We keep losing orders to people who sell a motor with the drive already on it. Builders of small packaging and labelling machines don't want a separate cabinet, so I'd like an integrated servo motor drive: one unit that takes 36 V DC and a CAN cable and turns a shaft to position. We'd sell 10,000 a year. It has to bolt where their present motors go: four M5 screws on the 47.14 mm square of NEMA 23, a 50 mm pilot bore, and couplings for a 9 mm j6 shaft, 20 mm long, with an M3 centre thread.

Ratings: 0.26 N m continuous in 40 °C air, 0.6 N m for 2.5 s, 5,500 rpm at 36 V, and no more than 180 W from the supply. The shaft must take 89 N sideways at half its length, or a 104 N pull. Position within 0.1 degrees. Body IP54, shaft exit IP41. Keep it within 165 mm behind the mounting face, 110 mm high and 75 mm wide, cable fittings included, and under 1.6 kg. Once it's bolted in, the fitter only reaches it from above. He brings up to six cables of 3 to 9 mm, sets the bus address himself, and mustn't touch the power electronics while he does. The machine's stop circuit needs two separate channels that take the torque away.

Aim for a build cost of 140 euros. We're a motion components maker with our own winding, pressing, machining, moulding and board assembly lines. Around us are the usual suppliers for castings in any metal, forgings, extrusions, sheet metal, sintered parts, rubber, printed parts, springs, magnets, plating and painting. Tooling is fine if the volume pays for it.

---

**1. What the ratings demand**

- Shaft power is 0.26 N m × 576 rad/s = 150 W. That leaves 30 W of the 180 W for all losses.
- The bearings sit 6 and 47.5 mm behind the mounting face. A side load of 89 N acts 16 mm ahead of the front one, which carries 89 × 57.5/41.5 = 123 N. The rear one carries 34 N.

**2. Electronics behind the motor, terminals on top**

- *On top of the motor.* This fits, at about 90 mm high. But with 19 W of motor loss and 2.5 K/W through the mount, the motor's shell runs near 40 + 48 = 88 °C, and the capacitors would sit on it.
- *Square boards stacked behind the motor.* These fit in about 155 mm, but the terminals would face the rear, where the fitter can't reach.
- *Chosen.* One upright board of 48 × 78 mm stands behind the motor, with its terminals under a top lid. Power stage and control on one board also save the connectors between two, which serves the cost. The terminal box reaches 19.5 mm forward over the encoder section, so wiring room adds no length.

**3. A six-pole motor with nine wound teeth**

- A closed-loop stepper is cheaper. With 50 pole pairs, though, 5,500 rpm needs 4.6 kHz in its windings. Six poles need 275 Hz, which ordinary 0.5 mm M400-50A sheet takes.
- The rotor is 27 mm across and the stack 18.5 mm long. Rated torque asks for 0.26/(2 × 10.6 cm³) = 12 kPa of shear in the air gap, modest for neodymium magnets.
- Each tooth carries 45 turns of 0.6 mm wire, three coils to a phase. 135 turns of about 61 mm give 0.5 ohm. In delta at 4.6 A per lead the copper loses about 11 W cold and 15 W hot, and the iron about 4 W more. Current and losses are estimates to be tested.
- The magnets are crowned to R8.7, which thins their edges and reduces cogging.
- Six ribs on the sintered yoke space the magnets and take their torque. A 0.4 mm stainless sleeve encloses them. The air gap is 0.5 mm.

**4. One bearing takes push and pull**

- A 6000 in front is held both ways. A shaft shoulder and a circlip hold its inner ring; a retainer and a bore circlip hold its outer ring. The 608 behind floats against a wave spring of 2.7 mm × 15 N/mm = 40 N.
- A pull of 104 N plus the spring, up to 52 N with a short stack, puts 156 N on the retainer, or 52 N on each of its three M2 screws.
- The C45 shaft sees 89 × 16/98 mm³ = 15 MPa of bending at the front bearing.
- The front bearing seat and the stator's dowel holes are bored in one set-up, because the 0.5 mm gap depends on them.

**5. Angle read at the shaft's end**

- A magnet in a brass holder faces a sensor board 3 mm away. Brass keeps the magnet clear of the steel shaft.
- Two posts on the rear shield centre the board. Each drive is calibrated against a reference encoder in the end test.

**6. Two heat paths, kept apart**

- Motor heat leaves through the aluminium front shield. Its flange face is machined after painting, so bare metal meets the machine.
- A moulded PBT cup, 9 mm deep, separates motor and electronics. Housing screws clamped straight on plastic would loosen as it creeps, so they pass through four stainless tubes. Together these conduct 0.016 × 62 mm²/9.8 mm = 0.1 W/K; aluminium ones would pass ten times that.
- The six transistors, for which I allow 5 W, heat an aluminium bar through vias and a silicone pad. The bar is screwed to two rails in the housing. It loses about 15 K along its length at 5 W.

**7. What the fitter can reach**

- A moulded inner panel covers the electronics below the terminals, except behind its rear edge. Windows in it give access to the address, baud rate and termination switches.
- Two rubber plates, one in front and one at the left, carry eight closed cones to be cut to the cable. They slide in from above.
- One stop channel cuts the gate drivers' supply, the other that of their high sides. The bypass jumper fills the stop header, so the stop circuit can't be plugged in beside it.

**8. Two casting metals**

- Both shields and the encoder housing are A380 aluminium. They carry screw and bearing loads near 90 °C, where zinc creeps.
- The electronics housing, cover and lid are zinc. The cover needs no machining, and the lid only its earth thread. Passivated zinc also stays conductive for the earth. Aluminium would save about 0.3 kg, which the mass limit doesn't need, so cost decides.

**9. Sealing without bending covers**

- Three flat silicone gaskets, squeezed from 1.0 to 0.8 mm, seal the stacked sections.
- Lid and cover use soft sponge, squeezed from 2.0 to 1.4 mm, because their screws stand far apart.
- The shaft has no lip seal and so none of its friction. The gap round the 9 mm shaft is 0.8 mm, too narrow for the 1 mm wire of IP4X.

**Making, at 10,000 a year**

- Die-cast: shields, housings, rear cover and lid, with draft, and 0.4 mm of stock on machined joint faces.
- Stamped in a progressive die: 37 laminations per drive, gauged and bonded.
- Sintered: the yoke, its bore ground.
- Turned: shaft (then ground), retainer, balancing rings, sleeves and magnet holder.
- Moulded: slot insulators, barrier, inner panel and rubber plates.
- Cut on steel-rule dies: gaskets, thermal pad and slot liners.
- Sawn and milled: the heat bar.
- Soldered on our own line: the drive, switch and encoder boards.
- Bought: bearings, circlips, springs, magnets, screws, connectors and components. Three phase leads and two seven-core ribbons join motor and boards.

**Assembly**

1. Bond the stack, fit liners and insulators, wind and varnish.
2. Press rings, yoke, rear bearing and magnet holder on the shaft, with magnets and sleeve bonded.
3. Fit the rotor into the front shield's bearing; add circlip and retainer.
4. Stand the rear shield up, lay in the wave spring, lower stator and front end, and fit four M3 × 40 tie screws.
5. Add encoder magnet and board, encoder housing, barrier and electronics housing. Four more M3 × 40 go in from inside.
6. Fit the inner panel, slide in the drive board from behind, screw its bar to the rails and plug the leads.
7. Close the rear cover, then fit jumper, rubber plates and lid. Calibrate.

**Check against the brief**

- Mounting, pilot and shaft: met but for the screw heads; 47.14 mm square, 49.98 mm collar, 9 × 20 mm with M3. Plain M5 socket heads, 8.5 mm across, clear the body by only about 0.1 mm. Paint and play in the holes can use that up, so the front shield's flutes must be widened.
- Size: met; 145.3 mm of 165 behind the face, 97.0 mm of 110 high over the earth screw, 67.2 mm of 75 wide over the cones.
- Mass: met by calculation, 1.4 kg of 1.6.
- Shaft loads: met; 15 MPa in the shaft, at most 75 MPa in the circlip groove's notch, against about 250 MPa of fatigue strength; 123 N on a bearing rated at about 4.6 kN; and 52 N on each retainer screw, good for about 1 kN.
- Torque, and speed at 36 V: to be tested. The windings should need about 30 V at 5,500 rpm. There 0.6 N m would take 346 W, so the buyer must say up to what speed he needs it.
- 180 W: to be tested. My estimate of 150 + 19 + 5 W, and 4 W for control, leaves 2 W for bearing friction. If that's too little, the sheet must be thinner.
- Temperature: to be tested. I expect coils near 120 °C. The wire is class F, good for 155 °C, but the slot liners are PET film of class B, so the coils must stay below 130 °C in the test, or the liners become polyimide.
- 0.1 degrees: to be tested; about 0.05 expected after calibration.
- IP54 and IP41: to be tested. Beside some cover and lid screws the sponge bears on only about 1.3 mm, and the stator's two joints have no gasket. Whichever leaks needs a wider land or sealant.
- Cable entries, access from above: met; eight entries for 3 to 9 mm. Whether six 9 mm cables bend to their plugs inside the box is to be tested; if not, it must grow.
- Covered power electronics: not yet met. A finger fits the 14 mm gap between inner panel and rear cover, so the cover's lug must be widened to close it.
- CAN and two stop channels: provided, to be tested.
- 140 euros: not costed; quotes must settle it before release. The single drive board, ordinary sheet and as-cast zinc cover serve it.

Trade-offs: there is no braking resistor. From 36 to 46 V the capacitors store only 0.7 J; above that the drive brakes in its winding, and large inertias need a braking unit on the supply. The drive board comes out to the rear, so replacing it means unbolting the drive.

design.py (build123d, millimetres) builds the pieces and their assembly, and ends with product, the parts list, where each made piece names the folder of its shop programs. Its other words: bodies: what moves as one, the first standing still; joins: how the copies of a body hold; joints: a tree, each at 0 in the pose drawn; cables: drawn only; order: each copy with the way it comes from, and how far; show: about six seconds of the product at work; stands: false if it is held, hung or bolted down; mounted: what a wall, door or bench holds; in_place: wound, tied or threaded where it sits; yearly: how many are made in a year; spec: the ratings, loads, sizes and flows of such a product; drives: what moves each axis; tools: tool points with their payload; tolerances: datums, sizes and fits that matter, by piece. Part 1 of 2:

FILE: design.py
"""Integrated servo drive with a 57 mm flange: six-pole motor, encoder, power stage and fieldbus in one body."""

from functools import cache
from math import atan2, copysign, cos, degrees, hypot, radians, sin, tan

from build123d import *


# ---------------------------------------------------------------- overall sizes
WIDTH, HEIGHT, LENGTH = 57.2, 92.2, 145.3
AXIS_Z = WIDTH / 2
STOCK = 0.4  # on cast faces that are machined
DRAFT, CORE_DRAFT = 1, 3
PITCH = {2: 0.4, 2.5: 0.45, 3: 0.5, 4: 0.7}
CLEAR = {2: 2.4, 2.5: 2.7, 3: 3.4, 4: 4.3}
DRILL_POINT = 140
LEAD_IN = 0.4

# ---------------------------------------------------------------- stations behind the flange face
LAMINATION_T, LAMINATIONS = 0.5, 37  # each stack is gauged under the press, and a sheet more or less brings it within 0.3
STACK = LAMINATION_T * LAMINATIONS
STATOR_AT = 19
SHIELD_AT, SHIELD_L = STATOR_AT + STACK, 21
ENCODER_AT, ENCODER_L = SHIELD_AT + SHIELD_L, 23.5
BARRIER_AT, BARRIER_L = ENCODER_AT + ENCODER_L, 9
GASKET_T, GASKET_GAP = 1, 0.8  # free and squeezed
SQUEEZE = (GASKET_T - GASKET_GAP) / 2
HOUSING_AT = BARRIER_AT + BARRIER_L + GASKET_GAP

# ---------------------------------------------------------------- flange and front shield
FLANGE_T, FLANGE_R = 5.8, 4.5
MOUNT_PITCH, MOUNT_D = 47.14, 5.2  # NEMA 23 hole square
COLLAR_D, COLLAR_H = 49.98, 1.6  # centring collar 50 h8
MOTOR_W, FLUTE_AT, FLUTE_R, FLUTE_EDGE_R = 56, 19, 4.5, 2
TIE_A, TIE_B = 15.2, 24.1
TIE_HOLES = [(-TIE_A, TIE_B), (-TIE_B, -TIE_A), (TIE_A, -TIE_B), (TIE_B, TIE_A)]
TIE_SINK_D, TIE_SINK = 6, 3.2
DOWEL_HOLES = [(TIE_A, TIE_B), (-TIE_A, -TIE_B)]
DOWEL_D, DOWEL_DEPTH, STACK_DOWEL_L, CASE_DOWEL_L = 3, 4, 26, 8
DOWEL_PLAY, FRONT_DOWEL_DEPTH = 0.03, 5  # in the laminations; the free ends keep 1.5 of room
DOWEL_SLOT, DOWEL_LINE = 0.4, degrees(atan2(TIE_B, TIE_A))  # a lamination's second dowel hole is so much longer, toward the first
REAM_STOCK, REAM_ROOM = 0.2, 1
WINDING_ROOM_D, FRONT_WEB = 50, 4.5
FRONT_HUB_D, FRONT_HUB_TO, RETAINER_BOSS_TO = 32, 13.5, 9.5
RETAINER_D, RETAINER_T, RETAINER_SEAT_D = 36, 2, 36.3
RETAINER_BORE, RETAINER_SCREW_R = 10.6, 15
RETAINER_RELIEF_D, RETAINER_BOSS_D, RETAINER_THREAD = 20, 6, 5
RETAINER_GAP = 0.2  # under its rim, so that it clamps the narrowest bearing too
RETAINER_FLOOR = RETAINER_T + RETAINER_GAP - COLLAR_H
RETAINER_HOLES = [(RETAINER_SCREW_R * cos(radians(a)), RETAINER_SCREW_R * sin(radians(a))) for a in (30, 150, 270)]

# ---------------------------------------------------------------- bearings: bore, outside, width, inner ring
FRONT_BEARING, FRONT_BEARING_AT = (10, 26, 8, 15.1), 2  # 6000
REAR_BEARING, REAR_BEARING_AT = (8, 22, 7, 12.5), 44  # 608
SPRING_OD, SPRING_ID, SPRING_T, SPRING_TURNS, SPRING_WAVES = 21.6, 18, 0.3, 4, 3.5
SPRING_ROOM, SPRING_FREE, SPRING_RATE, SPRING_BITE = 4.5, 7.2, 15, 0.2  # 40 N, and 29 to 52 N with the stack 0.75 off
CLIP_GROOVE_D, CLIP_GROOVE_W, CLIP_T = 9.6, 1.1, 1  # DIN 471, shaft of 10
BORE_GROOVE_D, BORE_GROOVE_W, BORE_CLIP_T = 27.2, 1.3, 1.2  # DIN 472, bore of 26
BORE_CLIP_AT = FRONT_BEARING_AT + FRONT_BEARING[2]
BORE_GROOVE_AT = BORE_CLIP_AT + BORE_CLIP_T - BORE_GROOVE_W

# ---------------------------------------------------------------- stator
TEETH, BORE_D, TOOTH_W = 9, 28, 4.6
SLOT_FRONT, SLOT_BACK, SLOT_CORNER, SLOT_GAP, LINER_MOUTH = 15.1, 23.2, 0.8, 2.2, 2.4
LINER_T, LINER_PLAY, CHEEK_T, CHEEK_D, GUARD_H, GUARD_T = 0.25, 0.05, 1, 49.2, 3, 1
LINER_L, LINED_TOOTH = STACK + 2 * CHEEK_T, TOOTH_W + 2 * (LINER_PLAY + LINER_T)
COIL_BUILD = [(15.9, 2.1), (21.7, 4.2), (22.8, 1.5)]  # along the tooth, and how thick there: a lane of 2 stays free for the winding needle

# ---------------------------------------------------------------- shaft and rotor
SHAFT_D, SHAFT_L = 9, 20  # j6
CENTRE_THREAD, CENTRE_CONE_D = 9, 5.3  # DIN 332 centre hole, M3
REAR_CENTRE_D = 2.5
JOURNAL_FIT = 0.005  # k5 under the bearings
ROTOR_FIT, ROTOR_BAND = 0.02, (-0.002, 0.006)  # ground to p5 under yoke and rings
STUB_FIT, STUB_BAND = 0.023, (-0.004, 0.004)  # ground to s6, so that the brass target holder stays tight when it is hot
SHOULDER_D, ROTOR_SEAT_D, NECK_D, STUB_D = 14, 12, 11.3, 5
POLES, YOKE_D, RIB_W, RIB_H, RIB_PLAY = 6, 21, 1.6, 0.8, 0.15
ROTOR_D, SLEEVE_T, BOND, RING_T = 27, 0.4, 0.05, 2.5
MAGNET_OD = ROTOR_D - 2 * (SLEEVE_T + BOND)
MAGNET_CROWN_R = 8.7  # thins the magnets toward their edges, which keeps cogging to 1% of the rated torque
HOLDER_AT, HOLDER_D, HOLDER_L, STUB_L = 57, 12.4, 9, 5
TARGET_D, TARGET_T = 10, 2.5  # 1.9 from the sensor, which takes 1 to 3

# ---------------------------------------------------------------- rear shield, encoder housing, barrier
CORNER = 3.5
RAMP_R, RAMP_ANGLE = 31.3, 35  # the cone on which the flutes run out
REAR_WEB, REAR_HUB_D, REAR_HUB_FROM, REAR_HOLE_D = 3, 28, 6, 14.6
SPIGOT_D, SPIGOT_PLAY, SPIGOT_ID, SPIGOT_H = 48, 0.04, 44, 3
LAND_W, LAND_CORNER, REGISTER_L, CASE_DOWEL_AT = 50.6, 7.4, 3.5, (15.4, 22.7)
POST_Y, POST_D, POST_H, POST_THREAD = 13, 6.6, 10.5, 6.5
POSTS = [(0, POST_Y), (0, -POST_Y)]
PILOT_HOLE_D, PILOT_PLAY, PILOT_H = 4, 0.08, 1.2  # the posts' tips centre the encoder board
LEAD_X, LEAD_WINDOW, LEAD_WINDOW_R = 18, (7.6, 13.6), 2  # passes the phase plug
LEAD_D, LEAD_PITCH, GROMMET_LIPS = 1.6, 2, (5, 15.6)
CASE_HOLES = [(x * 22.2, y * 17) for x, y in ((1, 1), (-1, 1), (-1, -1), (1, -1))]
CORNER_VOIDS, VOID_D, VOID_DEPTH = [(x * 21.2, y * 22.8) for x in (1, -1) for y in (1, -1)], 5.5, 13
TIE_THREAD, CASE_THREAD = 7, 6
ENCODER_W, BARRIER_W = 57, 56.4
ENCODER_BORE, ENCODER_DOWEL_D, CORED_HOLE_D = 47.4, 3.2, 4.2
BARRIER_WALL, BARRIER_BOSS_D, BARRIER_PLAY, STOP_D = 2.5, 8.2, 0.3, 5.6
PEGS, PEG_D, PEG_H = [(22.2, 0), (-22.2, 0)], 3, 1.8
LEAD_PASS_X, LEAD_PASS, RIBBON_PASS_Y, RIBBON_PASS, FUNNEL = 14.5, (10, 15), 10, (13, 7), 20

# ---------------------------------------------------------------- electronics housing: y from its front face, z from the floor
OVERHANG, HOUSING_L = 19.5, 45.2
LID_T = 6
HOUSING_H = HEIGHT - LID_T
BOX_UNDER, BOX_FLOOR, BOX_R, BOTTOM_R = 57.4, 61, 3, 1.5
WALL, FRONT_WALL, BOX_WALL, SLOT_WALL = 2.7, 2, 2.8, 5
FRAME_L, BRIDGE_T = 7.3, 3
LEDGE_X, LEDGE_UNDER = 20.5, 53.8
WINDOW_W, WINDOW_H, WINDOW_STEP = 36.8, 48.6, (6, 13.6)
POCKET_XS, POCKET_Y, POCKET_W, POCKET_DEPTH = (-14, 0, 14), -7, 11, 1.6
COVER_SCREW_X, COVER_SCREW_ZS, BOSS_R = 24.8, (3.8, 57.6), 3.8
COVER_HOLES = [(x, z) for z in COVER_SCREW_ZS for x in (-COVER_SCREW_X, COVER_SCREW_X)]
LID_SCREW_IN = 3.5
LID_HOLES = [(x * (WIDTH / 2 - LID_SCREW_IN), y) for y in (LID_SCREW_IN - OVERHANG, HOUSING_L - LID_SCREW_IN) for x in (-1, 1)]
HOUSING_THREAD = 8.5
RAIL_XS, RAIL_W, RAIL_FACE_Z = (1, -10.5), 6.2, 4.2  # two rails on the floor carry the heat bar
PANEL_HOLES = [(-22.4, 14), (22.4, 14)]

# ---------------------------------------------------------------- lid and rear cover
RIM, GASKET_W, GASKET_PLAY, SCREW_PAD_R, SCREW_SEAL_R = 1, 3.2, 0.15, 2.4, 5.2
SPONGE_T, SPONGE_GAP = 2, 1.4  # free and squeezed; its 0.06 MPa bends neither the cover nor the entry plates
APRON_H, APRON_PLAY = 2.5, 0.3  # the lid reaches down into the top groove of each entry plate
SKIN = 2.2
HEAD_RECESS_R, LID_SEAT, COVER_SEAT, EDGE_R = 3.3, 3.6, 3, 1
DOME_R, DOME_H = 270, LENGTH - HOUSING_AT - HOUSING_L
COVER_H = HOUSING_H - 0.1
LID_TAIL, LID_BULGE = 3.3, 1.5
EARTH_AT, EARTH_THREAD, EARTH_BOSS_D, EARTH_BOSS_DROP = (18.6, -8.6), 7.5, 7.6, 5.5
SADDLE_W, SADDLE_T, SADDLE_LIP, LOCK_WASHER_T = 8.4, 0.8, 1.8, 0.9

# ---------------------------------------------------------------- cable entry plates
PLATE_W, PLATE_H, PLATE_T, PLATE_R, PLATE_Z = 47, 30, 2, 5, 72.7
SIDE_PLATE_Y = 12.5
OPENING_W, OPENING_R, LIP_T, GROOVE_W, GROOVE_DEPTH = 41, 3, 1.5, 2, 1.5
GROOVE_DRAFT = 0.3
TONGUE_PLAY, BEAD_W, BEAD_H, BEAD_AT = 0.1, 0.5, 0.35, 0.7  # the tongue slides freely; only its bead is squeezed, by 0.25
PLATE_PROUD = 0.2  # above the lid joint, by as much as the rubber gives under the gasket
CONE_STEP_X, CONE_ROW = 8.8, 4.8
CONES = [((k - 1.5) * CONE_STEP_X, CONE_ROW * (1 if k % 2 else -1)) for k in range(4)]
CONE_D, CONE_STEPS, CONE_STEP_H = 12, 4, 2
CABLE_DS = (9, 3)  # the cones are cut to suit cables of these sizes

# ---------------------------------------------------------------- boards
BOARD_T = 1.6
BOARD_X, BOARD_REAR, BOARD_Z = 17.5, 43.7, 4.7  # the drive board's lower rear corner
BOARD_L, BOARD_H, BOARD_MID_X = 48, 78, BOARD_X - BOARD_T / 2
NOTCH_FROM, NOTCH_LOW, NOTCH_HIGH = 41.3, 47.5, 58.4
CAPACITORS, CAPACITOR_D, CAPACITOR_H = [(9, 18.5), (39, 18.5)], 16, 25
BAR_MID, BAR_L, BAR_W, BAR_H, BAR_GAP_L, BAR_THREAD = 20.5, 40, 10, 8, 28, 5.5
TAB_T, TAB_L = 5, 31
FET_ROW, FET_PITCH, FET_W, FET_H = 4, 4.5, 3.3, 1
FETS = [(BAR_MID + (k - 2.5) * FET_PITCH, FET_ROW) for k in range(6)]
BOARD_SCREW_PITCH = 34
BOARD_HOLES = [(BAR_MID + s * BOARD_SCREW_PITCH / 2, FET_ROW) for s in (-1, 1)]
PAD_L, PAD_W = 27, 7
RAIL_Z, RAIL_END = BOARD_Z + FET_ROW, BOARD_REAR - BAR_MID + BAR_L / 2 - TAB_T
BUS_HEADER_AT, SIGNAL_HEADER_AT, SERVICE_HEADER_AT, SAFETY_HEADER_AT = (37.3, 66.2), (25.2, 71.5), (10.5, 72.6), (10.5, 62)
MICRO_FIT, MINI_FIT = (3, 6.65, 7.4, 9.9), (4.2, 5.4, 9.6, 12.8)  # Molex 43045 and 5566: pitch, length beyond the outer pins, width, height
HEADER_FLOOR = 2.5
LATCH_UP = 180  # turns a header's latch toward the lid
BLADES_AT = [(27.5, 61.5), (18.6, 61.5)]
MOTOR_SOCKET_AT, ENCODER_SOCKET_AT, SWITCH_SOCKET_AT = (24, 18.5), (44, 38), (4, 35)
MOTOR_PIN_PITCH, MOTOR_PIN_W, MOTOR_PIN_HOLE, MOTOR_SOCKET_H, MOTOR_PLUG_H = 3.96, 1.1, 1.7, 3.2, 13.3  # JST VH
PLUG_GRIP = 0.04
RIBBON_CORES, RIBBON_PITCH, RIBBON_FLOOR, RIBBON_MATED = 7, 1.25, 1.6, 7.3  # JST GH
SENSOR_BOARD_D, SENSOR_BOARD_W, SENSOR_SOCKET_AT = 36, 22, (0, 5)
PANEL_T, PANEL_HALF, PANEL_FROM, PANEL_TO, GUIDE_H = 1.5, 24.9, -1, 37, 16
TRAY_LEFT, TRAY_FROM, TRAY_DEPTH = -19.3, FRONT_WALL + 0.4, 3  # the panel's middle is sunk, for the bus header to slide in
PLUG_ROOM_X = -11.5  # the tray has no front wall beyond, for the bus plug
LUG_X, LUG_W, LUG_T, LUG_REACH = 8, 7, 3, 11.5
DIP_SWITCHES, ROTARY_AT = [(-12.5, 11.5), (-0.5, 11.5), (-0.5, 27.5)], (-12.5, 30)
DIP_WINDOW, ROTARY_WINDOW, LED_AT = (8.5, 12.5), (8.5, 8), (-6.5, 19.5)
HANGERS, HANGER_D, HANGER_H, HANGER_PILOT, HANGER_THREAD = [(-12.5, 21.8), (7, 19.5)], 4.6, 4.8, 1.75, 5.5
SWITCH_BOARD_BOX, SWITCH_BOARD_SOCKET_AT = (-18.5, 4, 10.5, 37), (-6, 32.5)
SWITCH_BOARD_Z = BOX_FLOOR - TRAY_DEPTH - HANGER_H - BOARD_T

# ---------------------------------------------------------------- frames
ON_Z = (Align.CENTER, Align.CENTER, Align.MIN)
FLIP = Rot(180, 0, 0)
REARWARD = Plane((0, 0, 0), x_dir=(-1, 0, 0), z_dir=(0, 1, 0)).location
LEFTWARD = Plane((0, 0, 0), x_dir=(0, -1, 0), z_dir=(-1, 0, 0)).location
HOUSING = Pos(0, HOUSING_AT, 0)
PLATE_SLOTS = [Pos(0, -OVERHANG, PLATE_Z) * Plane.XZ.location, Pos(-WIDTH / 2, SIDE_PLATE_Y, PLATE_Z) * LEFTWARD]
LID = HOUSING * Pos(0, 0, HOUSING_H)
COVER = HOUSING * Pos(0, HOUSING_L, 0) * REARWARD
PANEL = HOUSING * Pos(0, 0, BOX_FLOOR)
DRIVE_BOARD = HOUSING * Pos(BOARD_X, BOARD_REAR, BOARD_Z) * LEFTWARD
SWITCH_BOARD = HOUSING * Pos(0, 0, SWITCH_BOARD_Z)


def on_axis(station, x=0, y=0):
    """A place so far behind the flange face; its z runs rearward along the shaft, its y up."""
    return Pos(0, station, AXIS_Z) * REARWARD * Pos(x, y)


def on_board(at, turn=0, height=0):
    """A place on the parts side of the drive board."""
    return DRIVE_BOARD * Pos(*at, BOARD_T + height) * Rot(0, 0, turn)


RIBBON_SOCKETS = [
    on_axis(ENCODER_AT + POST_H + BOARD_T, *SENSOR_SOCKET_AT) * Rot(0, 0, 180),
    on_board(ENCODER_SOCKET_AT, -90),
    on_board(SWITCH_SOCKET_AT, 90),
    SWITCH_BOARD * Pos(*SWITCH_BOARD_SOCKET_AT) * FLIP,
]


# ================================================================ shared features
def slope(length, angle=DRAFT):
    return length * tan(radians(angle))


def drafted(sketch, start, end, angle=DRAFT):
    """The sketch at height start, narrowing toward height end."""
    with BuildPart() as prism:
        extrude(sketch, amount=end - start, dir=(0, 0, 1))
        sides = [f for f in prism.faces() if abs(f.normal_at().Z) < 0.5]
        draft(sides, Plane.XY, angle if end > start else -angle)
    return prism.part.moved(Pos(0, 0, start))


def turned(*profile):
    """A solid of revolution about z through (radius, z) points."""
    with BuildPart() as solid:
        with BuildSketch(Plane.XZ):
            Polygon(*profile, align=None)
        revolve(axis=Axis.Z)
    return solid.part


def pin(d, start, end, angle=CORE_DRAFT):
    """A round boss or core, d across at height start, narrowing toward height end."""
    return turned((0, start), (d / 2, start), (d / 2 - slope(abs(end - start), angle), end), (0, end))


def blind_hole(d, depth, drill, room):
    """A hole down from z = 0: d to depth, then the drill's size for room, then its point."""
    floor = -depth - room
    return turned((0, 0), (d / 2, 0), (d / 2, -depth), (drill / 2, -depth), (drill / 2, floor), (0, floor - point(drill)))


def point(drill):
    return drill / 2 / tan(radians(DRILL_POINT / 2))


def tapped_hole(d, depth):
    return blind_hole(d, depth, d - PITCH[d], 3 * PITCH[d])


def dowel_hole(depth=DOWEL_DEPTH):
    return blind_hole(DOWEL_D, depth, DOWEL_D - REAM_STOCK, REAM_ROOM)


def bore(d, mouth, floor):
    """A seat from height mouth to height floor, with its lead-in."""
    way = 1 if floor > mouth else -1
    return turned((0, mouth), (d / 2 + LEAD_IN, mouth), (d / 2, mouth + way * LEAD_IN), (d / 2, floor), (0, floor))


def ring(outside, inside, height, edge=0):
    with BuildPart() as part:
        with BuildSketch():
            Circle(outside / 2)
            Circle(inside / 2, mode=Mode.SUBTRACT)
        extrude(amount=height)
        if edge:
            chamfer(part.edges().filter_by(GeomType.CIRCLE), edge)
    return part.part


def patch(x0, y0, x1, y1, radius=0):
    """A rectangle from corner to corner."""
    with BuildSketch() as sketch:
        with Locations(((x0 + x1) / 2, (y0 + y1) / 2)):
            Rectangle(abs(x1 - x0), abs(y1 - y0))
        if radius:
            fillet(sketch.vertices(), radius)
    return sketch.sketch


def edges_at(part, z, within):
    """The edges that lie level at height z, inside a radius."""
    level = part.edges().filter_by(Plane.XY).filter_by_position(Axis.Z, z - 0.01, z + 0.01)
    return [e for e in level if hypot((e @ 0.5).X, (e @ 0.5).Y) < within]


def motor_outline(grow=0):
    """The motor's square, fluted at the corners for the mounting screws."""
    half, flute = MOTOR_W / 2 + grow, FLUTE_AT + grow
    with BuildSketch() as sketch:
        Rectangle(2 * half, 2 * flute)
        Rectangle(2 * flute, 2 * half)
        fillet([v for v in sketch.vertices() if abs(abs(v.X) - abs(v.Y)) > 1], FLUTE_EDGE_R + grow)
        fillet([v for v in sketch.vertices() if abs(abs(v.X) - abs(v.Y)) < 1], FLUTE_R - grow)
    return sketch.sketch


def case_outline(width, corner=CORNER, radius=1):
    """The chamfered square of everything between stator and electronics."""
    with BuildSketch() as sketch:
        Rectangle(width, width)
        chamfer(sketch.vertices(), corner)
        fillet(sketch.vertices(), radius)
    return sketch.sketch


# ================================================================ motor
@cache
def front_shield_casting():
    seat = FRONT_BEARING[1] - STOCK
    with BuildPart() as part:
        add(drafted(patch(-AXIS_Z, -AXIS_Z, AXIS_Z, AXIS_Z, FLANGE_R), FLANGE_T, -STOCK, 2 * DRAFT))
        add(drafted(motor_outline(slope(STATOR_AT - FLANGE_T)), FLANGE_T, STATOR_AT + STOCK))
        add(pin(COLLAR_D + 2 * STOCK, -STOCK, -COLLAR_H))
        # room for the coil ends, round the bearing hub
        add(pin(WINDING_ROOM_D, STATOR_AT + STOCK, FRONT_WEB, 2.5), mode=Mode.SUBTRACT)
        add(pin(FRONT_HUB_D, FRONT_WEB, FRONT_HUB_TO))
        fillet(edges_at(part, FRONT_WEB, WINDING_ROOM_D / 2), 1.2)
        with Locations(*RETAINER_HOLES):
            add(pin(RETAINER_BOSS_D, FRONT_WEB, RETAINER_BOSS_TO))
        # cored recess and bearing seat
        add(pin(RETAINER_SEAT_D - 2 * STOCK, -COLLAR_H, RETAINER_FLOOR - STOCK, 2 * CORE_DRAFT), mode=Mode.SUBTRACT)
        add(pin(seat, RETAINER_FLOOR - STOCK, FLANGE_T), mode=Mode.SUBTRACT)
        add(pin(seat, FRONT_HUB_TO, FLANGE_T), mode=Mode.SUBTRACT)
    return part.part


def make_front_shield():
    with BuildPart() as part:
        add(front_shield_casting())
        # flange face, collar and stator face
        add(turned((0, -COLLAR_H), (COLLAR_D / 2 - LEAD_IN, -COLLAR_H), (COLLAR_D / 2, LEAD_IN - COLLAR_H), (COLLAR_D / 2, 0),
                   (WIDTH, 0), (WIDTH, STATOR_AT), (0, STATOR_AT)), mode=Mode.INTERSECT)
        add(pin(RETAINER_SEAT_D, -COLLAR_H, RETAINER_FLOOR, 0), mode=Mode.SUBTRACT)
        # the seat goes through, so that it is bored from the stator's side together with the dowel holes
        add(bore(FRONT_BEARING[1], RETAINER_FLOOR, FRONT_HUB_TO), mode=Mode.SUBTRACT)
        add(pin(BORE_GROOVE_D, BORE_GROOVE_AT, BORE_GROOVE_AT + BORE_GROOVE_W, 0), mode=Mode.SUBTRACT)
        with GridLocations(MOUNT_PITCH, MOUNT_PITCH, 2, 2):
            Hole(MOUNT_D / 2)
        with Locations(*[Pos(x, y) * FLIP for x, y in TIE_HOLES]):
            Hole(CLEAR[3] / 2)
        with Locations(*TIE_HOLES):
            Cylinder(TIE_SINK_D / 2, TIE_SINK, align=ON_Z, mode=Mode.SUBTRACT)
        with Locations(*[Pos(x, y, RETAINER_FLOOR) * FLIP for x, y in RETAINER_HOLES]):
            add(tapped_hole(2, RETAINER_THREAD), mode=Mode.SUBTRACT)
        with Locations(*[(x, y, STATOR_AT) for x, y in DOWEL_HOLES]):
            add(dowel_hole(FRONT_DOWEL_DEPTH), mode=Mode.SUBTRACT)
    return part.part


def make_bearing_retainer():
    """Lies flush in the collar; its pilot clamps the front bearing's outer ring against the bore's circlip."""
    pilot, reach = FRONT_BEARING[1] / 2 - 0.05, COLLAR_H + FRONT_BEARING_AT
    with BuildPart() as part:
        add(turned((RETAINER_BORE / 2, 0), (RETAINER_D / 2, 0), (RETAINER_D / 2, RETAINER_T), (pilot, RETAINER_T), (pilot, reach - LEAD_IN),
                   (pilot - LEAD_IN, reach), (RETAINER_RELIEF_D / 2, reach), (RETAINER_RELIEF_D / 2, RETAINER_T), (RETAINER_BORE / 2, RETAINER_T)))
        with Locations(*[Pos(x, y) * FLIP for x, y in RETAINER_HOLES]):
            CounterSinkHole(CLEAR[2] / 2, sunk_head(2) / 2, counter_sink_angle=90)
    return part.part


def slot_half_width(x, inset=0):
    """Of a winding slot, x from the axis, between two parallel-sided teeth."""
    return slope(x, 180 / TEETH) - (TOOTH_W / 2 + inset) / cos(radians(180 / TEETH))


def slot_outline(inset=0, mouth=SLOT_GAP):
    """One winding slot about the x axis."""
    side = [(x, slot_half_width(x, inset)) for x in (SLOT_BACK - inset, SLOT_FRONT + inset)]
    with BuildSketch() as sketch:
        Polygon(*side, *[(x, -y) for x, y in reversed(side)], align=None)
        fillet(sketch.vertices(), SLOT_CORNER - inset)
        if mouth:
            add(patch(BORE_D / 2 - 1, -mouth / 2, SLOT_FRONT + 2, mouth / 2))
    return sketch.sketch


def make_lamination():
    """One dowel locates it in a round hole, the other clocks it in a slot, which takes up the scatter of their distance."""
    with BuildPart() as part:
        with BuildSketch():
            add(motor_outline())
            Circle(BORE_D / 2, mode=Mode.SUBTRACT)
            with PolarLocations(0, TEETH, 180 / TEETH):
                add(slot_outline(), mode=Mode.SUBTRACT)
            with Locations(*TIE_HOLES):
                Circle(CLEAR[3] / 2, mode=Mode.SUBTRACT)
            with Locations(DOWEL_HOLES[0]):
                Circle((DOWEL_D + DOWEL_PLAY) / 2, mode=Mode.SUBTRACT)
            with Locations(DOWEL_HOLES[1]):
                SlotCenterToCenter(DOWEL_SLOT, DOWEL_D + DOWEL_PLAY, rotation=DOWEL_LINE, mode=Mode.SUBTRACT)
        extrude(amount=LAMINATION_T)
    return part.part


def make_slot_liner():
    """Folded film that lines one slot, and stands out at both ends through the slot insulators."""
    with BuildPart() as part:
        with BuildSketch():
            add(slot_outline(LINER_PLAY, 0))
            add(slot_outline(LINER_PLAY + LINER_T, LINER_MOUTH), mode=Mode.SUBTRACT)
        extrude(amount=LINER_L)
    return part.part


def make_slot_insulator():
    """A cheek on the stack's end, which sits over the nine liners, with guards for the coil ends."""
    inner = BORE_D / 2 + 0.25
    with BuildPart() as part:
        add(ring(CHEEK_D, 2 * inner, CHEEK_T + GUARD_H))
        with Locations((0, 0, CHEEK_T)):
            add(ring(CHEEK_D - 2 * GUARD_T, 2 * (inner + GUARD_T), GUARD_H), mode=Mode.SUBTRACT)
        fillet(edges_at(part, CHEEK_T, CHEEK_D), 0.3)
        with BuildSketch():
            with PolarLocations(0, TEETH, 180 / TEETH):
                add(slot_outline(0, LINER_MOUTH))
        extrude(amount=CHEEK_T + GUARD_H, mode=Mode.SUBTRACT)
    return part.part


def make_coil():
    """45 turns round one tooth; z runs outward along the tooth."""
    with BuildPart() as part:
        for radius, build in COIL_BUILD:
            with BuildSketch(Plane.XY.offset(radius)):
                RectangleRounded(LINER_L + 2 * build, LINED_TOOTH + 2 * build, build)
        loft(ruled=True)
        Box(LINER_L, LINED_TOOTH, 2 * SLOT_BACK, mode=Mode.SUBTRACT)
    return part.part


# (diameter, from, to) behind the flange face
SHAFT_STEPS = [
    (SHAFT_D, -SHAFT_L, 0),
    (FRONT_BEARING[0] + JOURNAL_FIT, 0, FRONT_BEARING_AT + FRONT_BEARING[2]),
    (SHOULDER_D, FRONT_BEARING_AT + FRONT_BEARING[2], STATOR_AT - RING_T),
    (ROTOR_SEAT_D + ROTOR_FIT, STATOR_AT - RING_T, SHIELD_AT + RING_T),
    (NECK_D, SHIELD_AT + RING_T, REAR_BEARING_AT),
    (REAR_BEARING[0] + JOURNAL_FIT, REAR_BEARING_AT, HOLDER_AT),
    (STUB_D + STUB_FIT, HOLDER_AT, HOLDER_AT + STUB_L),
]
SHAFT_CHAMFER = 0.3


def make_shaft():
    with BuildPart() as part:
        for d, start, end in SHAFT_STEPS:
            with Locations((0, 0, start)):
                Cylinder(d / 2, end - start, align=ON_Z)
        rims = [level.sort_by(SortBy.RADIUS)[-1] for level in part.edges().filter_by(GeomType.CIRCLE).group_by(Axis.Z)]
        chamfer(rims, SHAFT_CHAMFER)
        with Locations((0, 0, FRONT_BEARING_AT - CLIP_GROOVE_W)):
            add(ring(SHOULDER_D, CLIP_GROOVE_D, CLIP_GROOVE_W), mode=Mode.SUBTRACT)
        with Locations(Pos(0, 0, -SHAFT_L) * FLIP):
            add(tapped_hole(3, CENTRE_THREAD), mode=Mode.SUBTRACT)
        for end, way, d in ((-SHAFT_L, 1, CENTRE_CONE_D), (HOLDER_AT + STUB_L, -1, REAR_CENTRE_D)):
            add(turned((0, end), (d / 2, end), (0, end + way * slope(d / 2, 60))), mode=Mode.SUBTRACT)
    return part.part


def yoke_outline():
    """A round with six ribs that space the magnets and take their torque."""
    with BuildSketch() as sketch:
        Circle(YOKE_D / 2)
        with PolarLocations(YOKE_D / 2, POLES):
            RectangleRounded(2 * RIB_H, RIB_W, 0.3)
    return sketch.sketch


def make_rotor_yoke():
    with BuildPart() as part:
        extrude(yoke_outline(), amount=STACK)
        for mouth in (0, STACK):
            add(bore(ROTOR_SEAT_D, mouth, STACK / 2), mode=Mode.SUBTRACT)
    return part.part


def make_rotor_magnet():
    half = 180 / POLES
    apex = (RIB_W / 2 + RIB_PLAY) / sin(radians(half))
    with BuildPart() as part:
        with BuildSketch():
            Polygon((apex, 0), (apex + ROTOR_D, -slope(ROTOR_D, half)), (apex + ROTOR_D, slope(ROTOR_D, half)), align=None)
            with Locations(Pos(MAGNET_OD / 2 - MAGNET_CROWN_R, 0) * Rot(0, 0, 180)):
                Circle(MAGNET_CROWN_R, mode=Mode.INTERSECT)
            Circle(YOKE_D / 2 + BOND, mode=Mode.SUBTRACT)
        extrude(amount=STACK)
    return part.part


def make_balancing_ring():
    with BuildPart() as part:
        Cylinder(MAGNET_OD / 2, RING_T, align=ON_Z)
        chamfer(part.edges().sort_by(Axis.Z)[-1], LEAD_IN)
        add(bore(ROTOR_SEAT_D, RING_T, 0), mode=Mode.SUBTRACT)
    return part.part


def make_rotor_sleeve():
    return ring(ROTOR_D, ROTOR_D - 2 * SLEEVE_T, STACK + 2 * RING_T)


def make_target_holder():
    """Brass, so that the encoder's magnet stands clear of the steel shaft."""
    with BuildPart() as part:
        Cylinder(HOLDER_D / 2, HOLDER_L, align=ON_Z)
        chamfer(part.edges().sort_by(Axis.Z)[-1], LEAD_IN)
        add(bore(STUB_D, 0, HOLDER_L), mode=Mode.SUBTRACT)
        add(bore(TARGET_D + 2 * BOND, HOLDER_L, HOLDER_L - TARGET_T), mode=Mode.SUBTRACT)
    return part.part


@cache
def rear_shield_casting():
    back, floor = SHIELD_L + STOCK, SHIELD_L - REAR_WEB
    with BuildPart() as part:
        add(drafted(case_outline(MOTOR_W + 2 * slope(back)), back, -STOCK))
        add(turned((0, -1), (RAMP_R - slope(1, RAMP_ANGLE), -1), (RAMP_R + slope(back, RAMP_ANGLE), back), (0, back)), mode=Mode.INTERSECT)
        add(drafted(motor_outline(slope(back)), back, -STOCK))
        # room for the coil ends and their links, round the bearing hub
        add(pin(WINDING_ROOM_D, -STOCK, floor, 2.5), mode=Mode.SUBTRACT)
        add(pin(REAR_HUB_D, floor, REAR_HUB_FROM))
        fillet(edges_at(part, floor, WINDING_ROOM_D / 2), 0.8)
        add(pin(REAR_BEARING[1] - 2 * STOCK + 0.2, REAR_HUB_FROM, floor - STOCK), mode=Mode.SUBTRACT)
        # spigot and encoder posts
        add(pin(SPIGOT_D + 2 * STOCK + 0.2, back, SHIELD_L + SPIGOT_H))
        add(pin(SPIGOT_ID + 0.6, SHIELD_L + SPIGOT_H, SHIELD_L, 2 * CORE_DRAFT), mode=Mode.SUBTRACT)
        with Locations(*POSTS):
            add(pin(POST_D, SHIELD_L, SHIELD_L + POST_H + PILOT_H + STOCK, 2))
        fillet(edges_at(part, SHIELD_L, SPIGOT_D / 2), 0.5)
        add(pin(REAR_HOLE_D, SHIELD_L, floor - STOCK, 2 * CORE_DRAFT), mode=Mode.SUBTRACT)
        with Locations(*CORNER_VOIDS):
            add(pin(VOID_D, back, SHIELD_L - VOID_DEPTH), mode=Mode.SUBTRACT)
    return part.part


def make_rear_shield():
    spigot, top, tips = (SPIGOT_D - SPIGOT_PLAY) / 2, SHIELD_L + SPIGOT_H, SHIELD_L + POST_H + PILOT_H
    with BuildPart() as part:
        add(rear_shield_casting())
        # both joint faces, the spigot and the tops of the posts
        add(turned((0, 0), (WIDTH, 0), (WIDTH, SHIELD_L), (spigot, SHIELD_L), (spigot, top - LEAD_IN), (spigot - 2 * LEAD_IN, top + LEAD_IN),
                   (spigot - 2 * LEAD_IN, tips), (0, tips)), mode=Mode.INTERSECT)
        with Locations(*[(x, y, SHIELD_L + POST_H) for x, y in POSTS]):
            add(ring(POST_D, PILOT_HOLE_D - PILOT_PLAY, PILOT_H), mode=Mode.SUBTRACT)
        add(bore(REAR_BEARING[1], REAR_HUB_FROM, SHIELD_L - REAR_WEB), mode=Mode.SUBTRACT)
        with BuildSketch(Plane.XY.offset(top)):
            with Locations((LEAD_X, 0)):
                RectangleRounded(*LEAD_WINDOW, LEAD_WINDOW_R)
        extrude(amount=-SPIGOT_H - REAR_WEB - 1, mode=Mode.SUBTRACT)
        with Locations(*[Pos(x, y) * FLIP for x, y in TIE_HOLES]):
            add(tapped_hole(3, TIE_THREAD), mode=Mode.SUBTRACT)
        with Locations(*[Pos(x, y) * FLIP for x, y in DOWEL_HOLES], Pos(*CASE_DOWEL_AT, SHIELD_L)):
            add(dowel_hole(), mode=Mode.SUBTRACT)
        with Locations(*[(x, y, SHIELD_L) for x, y in CASE_HOLES]):
            add(tapped_hole(3, CASE_THREAD), mode=Mode.SUBTRACT)
        with Locations(*[(x, y, tips) for x, y in POSTS]):
            add(tapped_hole(2.5, POST_THREAD), mode=Mode.SUBTRACT)
    return part.part


# ================================================================ encoder section
def encoder_cores(end):
    """The cores of the bore and the corners, from one end to the middle."""
    with BuildPart() as part:
        add(pin(ENCODER_BORE, end, ENCODER_L / 2))
        with Locations(*CORNER_VOIDS):
            add(pin(VOID_D, end, ENCODER_L / 2))
        with Locations(*CASE_HOLES):
            add(pin(CORED_HOLE_D, end, ENCODER_L / 2, 2))
    return part.part


@cache
def encoder_housing_casting():
    with BuildPart() as part:
        add(drafted(case_outline(ENCODER_W), -STOCK, ENCODER_L + STOCK))
        for end in (-STOCK, ENCODER_L + STOCK):
            add(encoder_cores(end), mode=Mode.SUBTRACT)
    return part.part


def make_encoder_housing():
    with BuildPart() as part:
        add(encoder_housing_casting())
        Cylinder(WIDTH, ENCODER_L, align=ON_Z, mode=Mode.INTERSECT)
        # at each end a register, and a rebate for a gasket that runs outside the screws
        for end, way in ((0, 1), (ENCODER_L, -1)):
            add(bore(SPIGOT_D, end, end + way * REGISTER_L), mode=Mode.SUBTRACT)
            with BuildSketch(Plane.XY.offset(end)):
                Circle(WIDTH)
                add(case_outline(LAND_W, LAND_CORNER), mode=Mode.SUBTRACT)
            extrude(amount=way * GASKET_GAP, mode=Mode.SUBTRACT)
        with Locations(CASE_DOWEL_AT):
            Cylinder(ENCODER_DOWEL_D / 2, DOWEL_DEPTH + 1, align=ON_Z, mode=Mode.SUBTRACT)
    return part.part


def encoder_board_outline():
    with BuildSketch() as sketch:
        RectangleRounded(SENSOR_BOARD_W, SENSOR_BOARD_D, 8)
    return sketch.sketch


def make_encoder_board():
    with BuildPart() as part:
        extrude(encoder_board_outline(), amount=BOARD_T)
        with Locations(*POSTS):
            Hole(PILOT_HOLE_D / 2)
    return part.part


def barrier_funnels():
    """Ways for the phase leads and the encoder's ribbon, with their plugs on; they widen toward the motor."""
    with BuildSketch() as throats:
        with Locations((LEAD_PASS_X, 0)):
            RectangleRounded(*LEAD_PASS, 2)
        with Locations((0, RIBBON_PASS_Y)):
            RectangleRounded(*RIBBON_PASS, 2)
    with BuildPart() as part:
        add([drafted(throat, BARRIER_WALL - 1, 0, -FUNNEL) for throat in throats.sketch.faces()])
        with Locations((0, 0, BARRIER_WALL - 1)):
            add(extrude(throats.sketch, amount=1, mode=Mode.PRIVATE))
    return part.part


def make_thermal_barrier():
    """A cup that keeps the motor's heat from the electronics."""
    stop, spigot, inside = BARRIER_L + GASKET_GAP, (SPIGOT_D - BARRIER_PLAY) / 2, BARRIER_W / 2 - BARRIER_WALL
    with BuildSketch() as room:
        add(case_outline(2 * inside, CORNER - 1))
        for x, y in CASE_HOLES:
            add(patch(x * (1 - BARRIER_BOSS_D / 2 / abs(x)), y - BARRIER_BOSS_D / 2, 2 * x, y + BARRIER_BOSS_D / 2, 4), mode=Mode.SUBTRACT)
        for x, y in PEGS:
            add(patch(x * (1 - (PEG_D / 2 + 0.2) / abs(x)), y - PEG_D / 2 - 0.1, 2 * x, y + PEG_D / 2 + 0.1, 1.5), mode=Mode.SUBTRACT)
    with BuildPart() as part:
        add(drafted(case_outline(BARRIER_W), BARRIER_L, 0, DRAFT / 2))
        add(drafted(room.sketch, BARRIER_L, BARRIER_WALL), mode=Mode.SUBTRACT)
        fillet(edges_at(part, BARRIER_WALL, BARRIER_W), 0.6)
        add(turned((SPIGOT_ID / 2, 0), (SPIGOT_ID / 2 + 0.2, -SPIGOT_H), (spigot - LEAD_IN, -SPIGOT_H), (spigot, LEAD_IN - SPIGOT_H), (spigot, 0)))
        with Locations(*CASE_HOLES):
            add(pin(STOP_D + BARRIER_PLAY, 0, BARRIER_L, -DRAFT / 2), mode=Mode.SUBTRACT)
        with Locations(*PEGS):
            add(pin(PEG_D, BARRIER_L, stop + PEG_H))
        add(barrier_funnels(), mode=Mode.SUBTRACT)
    return part.part


def make_barrier_sleeve():
    """Carries a housing screw's force past the hot plastic, and limits the gasket's squeeze."""
    return ring(STOP_D, CLEAR[3], BARRIER_L + GASKET_GAP)


def make_housing_gasket():
    """Two lie round the encoder housing's lands, the third round the barrier's four sleeves."""
    with BuildPart() as part:
        with BuildSketch():
            add(case_outline(BARRIER_W - 2 * SQUEEZE))
            add(case_outline(LAND_W + 2 * SQUEEZE, LAND_CORNER), mode=Mode.SUBTRACT)
        extrude(amount=GASKET_T)
    return part.part


# ================================================================ electronics housing
def u_outline(grow, top):
    """A plate slot's opening, about the plate's middle, wider and deeper by grow."""
    half, sill = OPENING_W / 2 + grow, BOX_FLOOR - PLATE_Z - grow
    lean = slope(top - sill)
    with BuildSketch() as sketch:
        Polygon((-half + lean, sill), (half - lean, sill), (half, top), (-half, top), align=None)
        fillet(sketch.vertices().group_by(Axis.Y)[0], OPENING_R + grow)
    return sketch.sketch


def groove_wedge(front=0, back=0):
    """The room between the flanks of a plate's groove, which part toward the top; front and back move a flank outward of the wall."""
    low, top = -PLATE_H / 2, PLATE_H / 2
    lean = slope(PLATE_H / 2, GROOVE_DRAFT)
    outer, inner = front - LIP_T, back - LIP_T - GROOVE_W
    with BuildPart() as part:
        with BuildSketch(Plane.YZ):
            Polygon((low, inner + lean), (top, inner - lean), (top, outer + lean), (low, outer - lean), align=None)
        extrude(amount=PLATE_W, both=True)
    return part.part


def plate_slot():
    """The opening through a wall and the groove round it; z points out of the wall."""
    top = HOUSING_H + STOCK - PLATE_Z
    with BuildPart() as part:
        add(groove_wedge())
        extrude(u_outline(GROOVE_DEPTH, top), amount=-SLOT_WALL, mode=Mode.INTERSECT)
        extrude(u_outline(0, top), amount=-SLOT_WALL - 1)
    return part.part


@cache
def box_core():
    """What the top slide forms: the connector box's room, both plate slots and the floor's pockets."""
    right, front, rear = WIDTH / 2 - BOX_WALL, SLOT_WALL - OVERHANG, HOUSING_L - FRAME_L
    left, post_x, post_y = SLOT_WALL - WIDTH / 2, WIDTH / 2 - FRAME_L, FRAME_L - OVERHANG
    with BuildSketch() as room:
        Polygon((-post_x + 0.5, front), (post_x, front), (post_x + 2, post_y), (right, post_y), (right, rear), (left, rear), (left, post_y + 0.5), align=None)
        fillet(room.vertices(), 1)
    with BuildPart() as part:
        add(drafted(room.sketch, HOUSING_H + STOCK, BOX_FLOOR, 1.2))
        with Locations(*PLATE_SLOTS):
            add(plate_slot())
        with Locations(*[(x, POCKET_Y) for x in POCKET_XS]):
            add(drafted(patch(-POCKET_W / 2, -POCKET_W / 2, POCKET_W / 2, POCKET_W / 2, 2), BOX_FLOOR, BOX_FLOOR - POCKET_DEPTH, 5))
    return part.part


@cache
def case_core():
    """What the rear core forms: the boards' room between screw bosses, rails and ledges, and the window to the motor."""
    side, boss_x, boss_z = WIDTH / 2 - WALL, COVER_SCREW_X - BOSS_R, COVER_SCREW_ZS[0] + BOSS_R
    half = [(boss_x, WALL), (boss_x, boss_z), (side, boss_z), (side, LEDGE_UNDER), (LEDGE_X, LEDGE_UNDER), (LEDGE_X, HOUSING_H - BRIDGE_T)]
    with BuildSketch() as room:
        Polygon(*half, *[(-x, z) for x, z in reversed(half)], align=None)
        fillet([v for v in room.vertices() if abs(v.X) > LEDGE_X - 1 and hypot(abs(v.X) - boss_x, v.Y - boss_z) > 1], 1)
        fillet([v for v in room.vertices() if hypot(abs(v.X) - boss_x, v.Y - boss_z) < 1], BOSS_R)
    with BuildSketch() as window:
        add(patch(-WINDOW_W / 2, AXIS_Z - WINDOW_H / 2, WINDOW_W / 2, AXIS_Z + WINDOW_H / 2))
        add(patch(-WINDOW_W, 0, *WINDOW_STEP), mode=Mode.SUBTRACT)
        fillet(window.vertices(), 0.8)
    rail = patch(-RAIL_W / 2, -RAIL_Z, RAIL_W / 2, RAIL_Z + RAIL_W / 2, RAIL_W / 2 - 0.1)
    with BuildPart() as part:
        with Locations(Plane.XZ):
            add(drafted(room.sketch, -HOUSING_L - STOCK, -FRONT_WALL))
            add(drafted(window.sketch, -FRONT_WALL, 0, CORE_DRAFT))
            with Locations(*[(x, 0) for x in RAIL_XS]):
                add(drafted(rail, -RAIL_END - STOCK, -FRONT_WALL, -DRAFT), mode=Mode.SUBTRACT)
        with Locations(*[Pos(x, 0, AXIS_Z + z) * REARWARD for x, z in CASE_HOLES]):
            add(pin(CLEAR[3] + 0.2, FRONT_WALL, 0))
        with Locations(*[Pos(x, 0, AXIS_Z + z) * REARWARD for x, z in PEGS]):
            add(pin(PEG_D + 0.4, FRONT_WALL, 0))
    return part.part


@cache
def housing_casting():
    back, top = HOUSING_L + STOCK, HOUSING_H + STOCK
    with BuildPart() as part:
        with BuildSketch(Plane.YZ):
            Polygon((0, slope(back, 0.6)), (back, 0), (back, top), (-OVERHANG, top), (-OVERHANG, BOX_UNDER + slope(OVERHANG)), (0, BOX_UNDER), align=None)
        extrude(amount=WIDTH / 2, both=True)
        fillet(part.edges().filter_by(Axis.X).sort_by_distance((0, 0, BOX_UNDER))[0], 0.5)
        fillet(part.edges().filter_by(Axis.Z).group_by(Axis.Y)[0], BOX_R)
        fillet([e for e in part.faces().sort_by(Axis.Z)[0].edges() if abs(e.center().X) > 1], BOTTOM_R)
        add(case_core(), mode=Mode.SUBTRACT)
        add(box_core(), mode=Mode.SUBTRACT)
    return part.part


def make_electronics_housing():
    with BuildPart() as part:
        add(housing_casting())
        # lid joint, cover joint and the ends of the rails
        split(bisect_by=Plane.XY.offset(HOUSING_H), keep=Keep.BOTTOM)
        split(bisect_by=Plane.XZ.offset(-HOUSING_L), keep=Keep.TOP)
        with BuildSketch(Plane.XY.offset(RAIL_FACE_Z)):
            add(patch(min(RAIL_XS) - RAIL_W, RAIL_END, max(RAIL_XS) + RAIL_W, HOUSING_L))
        extrude(amount=RAIL_Z, mode=Mode.SUBTRACT)
        with Locations(*[(x, y, HOUSING_H) for x, y in LID_HOLES], *[Pos(x, HOUSING_L, z) * REARWARD for x, z in COVER_HOLES],
                       *[Pos(x, RAIL_END, RAIL_Z) * REARWARD for x in RAIL_XS]):
            add(tapped_hole(3, HOUSING_THREAD), mode=Mode.SUBTRACT)
        with Locations(*[(x, y, BOX_FLOOR) for x, y in PANEL_HOLES]):
            add(pin(2.5, 0, LEDGE_UNDER - BOX_FLOOR - 2, 0), mode=Mode.SUBTRACT)
    return part.part


def corner_notches(holes, radius, low, high=None):
    """A notch round each screw, open to the side, and to the end too where the screw stands at y = low or high."""
    return [patch(x - copysign(radius, x), y - radius - 10 * (y == low), x + copysign(10, x), y + radius + 10 * (y == high), radius - 0.1) for x, y in holes]


def sealed_opening(start, end, holes):
    """The inner edge of a cover's gasket, which passes inside the screws."""
    inset = RIM + GASKET_PLAY + GASKET_W
    with BuildSketch() as sketch:
        add(patch(inset - WIDTH / 2, start + inset, WIDTH / 2 - inset, end - inset))
        with Locations(*[Pos(x, y) * Rot(0, 0, 180 * (x < 0)) for x, y in holes]):
            Circle(SCREW_SEAL_R, mode=Mode.SUBTRACT)
        fillet(sketch.vertices(), 1)
    return sketch.sketch


def gasket_bed(start, end, holes, high, inset=0):
    """What lies inside a cover's rim and the solid pads under its screws."""
    edge = RIM + inset
    with BuildSketch() as sketch:
        add(patch(edge - WIDTH / 2, start + edge, WIDTH / 2 - edge, end - edge, 2))
        add(corner_notches(holes, SCREW_PAD_R + inset, holes[0][1], high), mode=Mode.SUBTRACT)
    return sketch.sketch


LID_JOINT, COVER_JOINT = (-OVERHANG, HOUSING_L, LID_HOLES, LID_HOLES[-1][1]), (0, COVER_H, COVER_HOLES, None)


def cover_gasket(start, end, holes, high):
    """Closed-cell sponge, self-adhesive on the side that lies in the bed."""
    with BuildPart() as part:
        with BuildSketch():
            add(gasket_bed(start, end, holes, high, GASKET_PLAY))
            add(sealed_opening(start, end, holes), mode=Mode.SUBTRACT)
        extrude(amount=SPONGE_T)
    return part.part


def make_lid_gasket():
    return cover_gasket(*LID_JOINT)


def make_cover_gasket():
    return cover_gasket(*COVER_JOINT)

@cache
def lid_casting():
    half, tail, ceiling, apron = WIDTH / 2, HOUSING_L + LID_TAIL, LID_T - SKIN, OPENING_W / 2 - APRON_PLAY
    with BuildSketch() as outline:
        with BuildLine():
            Polyline((-half, tail), (-half, -OVERHANG), (half, -OVERHANG), (half, tail))
            ThreePointArc((half, tail), (0, tail + LID_BULGE), (-half, tail))
        make_face()
        fillet(outline.vertices().group_by(Axis.Y)[-1], BOTTOM_R)
        fillet(outline.vertices().group_by(Axis.Y)[0], BOX_R)
    with BuildPart() as part:
        add(drafted(outline.sketch, 0, LID_T, 1.5))
        fillet(part.edges().group_by(Axis.Z)[-1], EDGE_R)
        for notch in corner_notches(LID_HOLES, HEAD_RECESS_R, LID_HOLES[0][1]):
            add(drafted(notch, LID_T + 0.1, LID_SEAT, 4), mode=Mode.SUBTRACT)
        add(drafted(gasket_bed(*LID_JOINT), 0, SPONGE_GAP, 5), mode=Mode.SUBTRACT)
        add(drafted(sealed_opening(-OVERHANG, HOUSING_L, LID_HOLES), SPONGE_GAP, ceiling, 4), mode=Mode.SUBTRACT)
        fillet(edges_at(part, ceiling, LENGTH), 0.5)
        # an apron closes each plate slot's outer lip along the top
        add(drafted(patch(-apron, -OVERHANG, apron, RIM - OVERHANG), 0, -APRON_H, CORE_DRAFT))
        add(drafted(patch(-half, SIDE_PLATE_Y - apron, RIM - half, SIDE_PLATE_Y + apron), 0, -APRON_H, CORE_DRAFT))
        with Locations(EARTH_AT):
            add(pin(EARTH_BOSS_D, ceiling, -EARTH_BOSS_DROP, 2))
        with Locations(*LID_HOLES):
            add(pin(CLEAR[3], 0, LID_SEAT, -2), mode=Mode.SUBTRACT)
    return part.part


def make_lid():
    with BuildPart() as part:
        add(lid_casting())
        with Locations((*EARTH_AT, LID_T)):
            add(tapped_hole(4, EARTH_THREAD), mode=Mode.SUBTRACT)
    return part.part


def dome(crown):
    """The rear cover's sphere, with its top at height crown."""
    with BuildPart() as part:
        with Locations((0, COVER_H / 2, crown - DOME_R)):
            Sphere(DOME_R, rotation=(90, 0, 0))
    return part.part


def dome_rim(part):
    return part.faces().filter_by(GeomType.SPHERE)[0].edges()


def make_rear_cover():
    with BuildPart() as hollow:
        add(drafted(sealed_opening(0, COVER_H, COVER_HOLES), SPONGE_GAP, DOME_H, CORE_DRAFT))
        add(dome(DOME_H - SKIN), mode=Mode.INTERSECT)
        fillet(dome_rim(hollow), 0.5)
    with BuildPart() as part:
        add(drafted(patch(-WIDTH / 2, 0, WIDTH / 2, COVER_H, BOTTOM_R), 0, DOME_H + 1, 1.2))
        add(dome(DOME_H), mode=Mode.INTERSECT)
        fillet(dome_rim(part), EDGE_R)
        for notch in corner_notches(COVER_HOLES, HEAD_RECESS_R + 0.2, COVER_SCREW_ZS[0]):
            add(drafted(notch, DOME_H, COVER_SEAT, CORE_DRAFT), mode=Mode.SUBTRACT)
        add(drafted(gasket_bed(*COVER_JOINT), 0, SPONGE_GAP, 5), mode=Mode.SUBTRACT)
        add(hollow.part, mode=Mode.SUBTRACT)
        # a lug reaches under the inner panel's free corner
        top = BOX_FLOOR - TRAY_DEPTH + 0.15
        add(drafted(patch(-LUG_X - LUG_W / 2, top - LUG_T, -LUG_X + LUG_W / 2, top, 1), DOME_H - SKIN, -LUG_REACH))
        chamfer(part.edges().group_by(Axis.Z)[0], LEAD_IN)
        with Locations(*COVER_HOLES):
            add(pin(CLEAR[3], 0, COVER_SEAT, -2), mode=Mode.SUBTRACT)
    return part.part


def make_entry_plate():
    """Solid rubber: a flange outside the wall, a neck through it, and a tongue that lies behind the housing's lips and the lid's apron."""
    joint, tip = HOUSING_H - PLATE_Z, PLATE_T + CONE_STEPS * CONE_STEP_H
    top = joint + PLATE_PROUD
    steps = [p for k in range(CONE_STEPS) for p in ((CONE_D / 2 - k, PLATE_T + k * CONE_STEP_H), (CONE_D / 2 - k - 0.5, PLATE_T + (k + 1) * CONE_STEP_H))]
    with BuildPart() as tongue:
        add(groove_wedge(0, TONGUE_PLAY))
        extrude(u_outline(GROOVE_DEPTH - TONGUE_PLAY, top), amount=-SLOT_WALL, mode=Mode.INTERSECT)
    with BuildPart() as bead:
        with BuildSketch():
            add(u_outline(BEAD_AT + BEAD_W / 2, top))
            add(u_outline(BEAD_AT - BEAD_W / 2, top), mode=Mode.SUBTRACT)
        extrude(amount=-SLOT_WALL)
        add(groove_wedge(-1, TONGUE_PLAY - BEAD_H), mode=Mode.INTERSECT)
    with BuildPart() as part:
        with BuildSketch() as flange:
            Rectangle(PLATE_W, PLATE_H)
            fillet(flange.vertices().group_by(Axis.Y)[0], PLATE_R)
            fillet(flange.vertices().group_by(Axis.Y)[-1], 1.5)
        extrude(amount=PLATE_T)
        fillet(part.edges().group_by(Axis.Z)[-1], 0.6)
        extrude(u_outline(SQUEEZE, joint - APRON_H - APRON_PLAY), amount=-LIP_T - GROOVE_W / 2)
        add([tongue.part, bead.part])
        # four closed, stepped cones
        with Locations(*CONES):
            add(turned((0, PLATE_T), *steps, (0, tip)))
            add(turned((0, -SLOT_WALL), (CABLE_DS[0] / 2 + 0.2, -SLOT_WALL), (CABLE_DS[0] / 2, PLATE_T), (CABLE_DS[1] / 2, tip - 1), (0, tip - 1)), mode=Mode.SUBTRACT)
    return part.part


# ================================================================ electronics
def panel_core():
    """The tray's room, open to the rear and to the drive board, and the switches' windows in its floor."""
    floor = PANEL_T - TRAY_DEPTH
    with BuildSketch() as windows:
        with Locations(*DIP_SWITCHES):
            RectangleRounded(*DIP_WINDOW, 0.6)
        with Locations(ROTARY_AT):
            RectangleRounded(*ROTARY_WINDOW, 0.6)
        with Locations(LED_AT):
            Circle(CLEAR[2.5] / 2)
    with BuildPart() as part:
        add(drafted(patch(TRAY_LEFT + PANEL_T - 0.2, TRAY_FROM + PANEL_T, BOARD_MID_X, HOUSING_L, 0.5), PANEL_T, floor, 2))
        add(drafted(patch(PLUG_ROOM_X, TRAY_FROM - 0.5, BOARD_MID_X, HOUSING_L, 0.5), PANEL_T, floor, 2))
        add([drafted(window, floor, -TRAY_DEPTH) for window in windows.sketch.faces()])
    return part.part


def make_inner_panel():
    """Shields the electronics from the installer; it guides the drive board and carries the switch board."""
    mid, edge, slot = BOARD_MID_X, BOARD_REAR - BOARD_L - 0.2, BOARD_MID_X - 1.1
    post_x, post_y = SLOT_WALL - WIDTH / 2 + 0.9, SIDE_PLATE_Y + OPENING_W / 2 - OPENING_R - 0.5
    with BuildSketch() as guide:
        add(patch(mid - 2.4, edge - 1.4, mid + 2.4, edge + 1.7, 0.5))
        add(patch(mid - 1, edge, mid + 1, edge + 2), mode=Mode.SUBTRACT)
    with BuildPart() as part:
        with BuildSketch() as plate:
            Polygon((-PANEL_HALF, PANEL_FROM), (mid - 4, PANEL_FROM), (mid - 4, edge - 2.5), (PANEL_HALF, edge - 2.5), (PANEL_HALF, PANEL_TO),
                    (post_x, PANEL_TO), (post_x, post_y), (-PANEL_HALF, post_y), align=None)
            fillet(plate.vertices(), 0.8)
            add(patch(slot, BOARD_REAR - NOTCH_FROM - 0.5, mid + 1.1, HOUSING_L), mode=Mode.SUBTRACT)
            with Locations(*PANEL_HOLES):
                Circle(CLEAR[2.5] / 2 + 0.05, mode=Mode.SUBTRACT)
        extrude(amount=PANEL_T)
        add(drafted(patch(TRAY_LEFT, TRAY_FROM, slot, PANEL_TO), 0, -TRAY_DEPTH, 2))
        add(panel_core(), mode=Mode.SUBTRACT)
        add(drafted(guide.sketch, PANEL_T, PANEL_T + GUIDE_H, DRAFT / 2))
        with Locations(*[(x, y, -TRAY_DEPTH) for x, y in HANGERS]):
            add(pin(HANGER_D, 0, -HANGER_H, DRAFT))
            add(pin(HANGER_PILOT, -HANGER_H, HANGER_THREAD - HANGER_H, 0), mode=Mode.SUBTRACT)
    return part.part


def drive_board_outline():
    with BuildSketch() as sketch:
        add(patch(0, 0, BOARD_L, BOARD_H))
        add(patch(NOTCH_FROM, NOTCH_LOW, BOARD_L, NOTCH_HIGH), mode=Mode.SUBTRACT)
        fillet(sketch.vertices(), 1)
    return sketch.sketch


def make_drive_board():
    with BuildPart() as part:
        extrude(drive_board_outline(), amount=BOARD_T)
        with Locations(*BOARD_HOLES):
            Hole(CLEAR[2.5] / 2)
        with Locations(MOTOR_SOCKET_AT), GridLocations(MOTOR_PIN_PITCH, 0, 3, 1):
            Hole(MOTOR_PIN_HOLE / 2)
    return part.part


def switch_board_outline():
    return patch(*SWITCH_BOARD_BOX, 1)


def make_switch_board():
    with BuildPart() as part:
        extrude(switch_board_outline(), amount=BOARD_T)
        with Locations(*HANGERS):
            Hole(CLEAR[2] / 2)
    return part.part


TAB_HOLES = [(-BAR_L / 2, 0, BOARD_X - BOARD_T - x) for x in RAIL_XS]
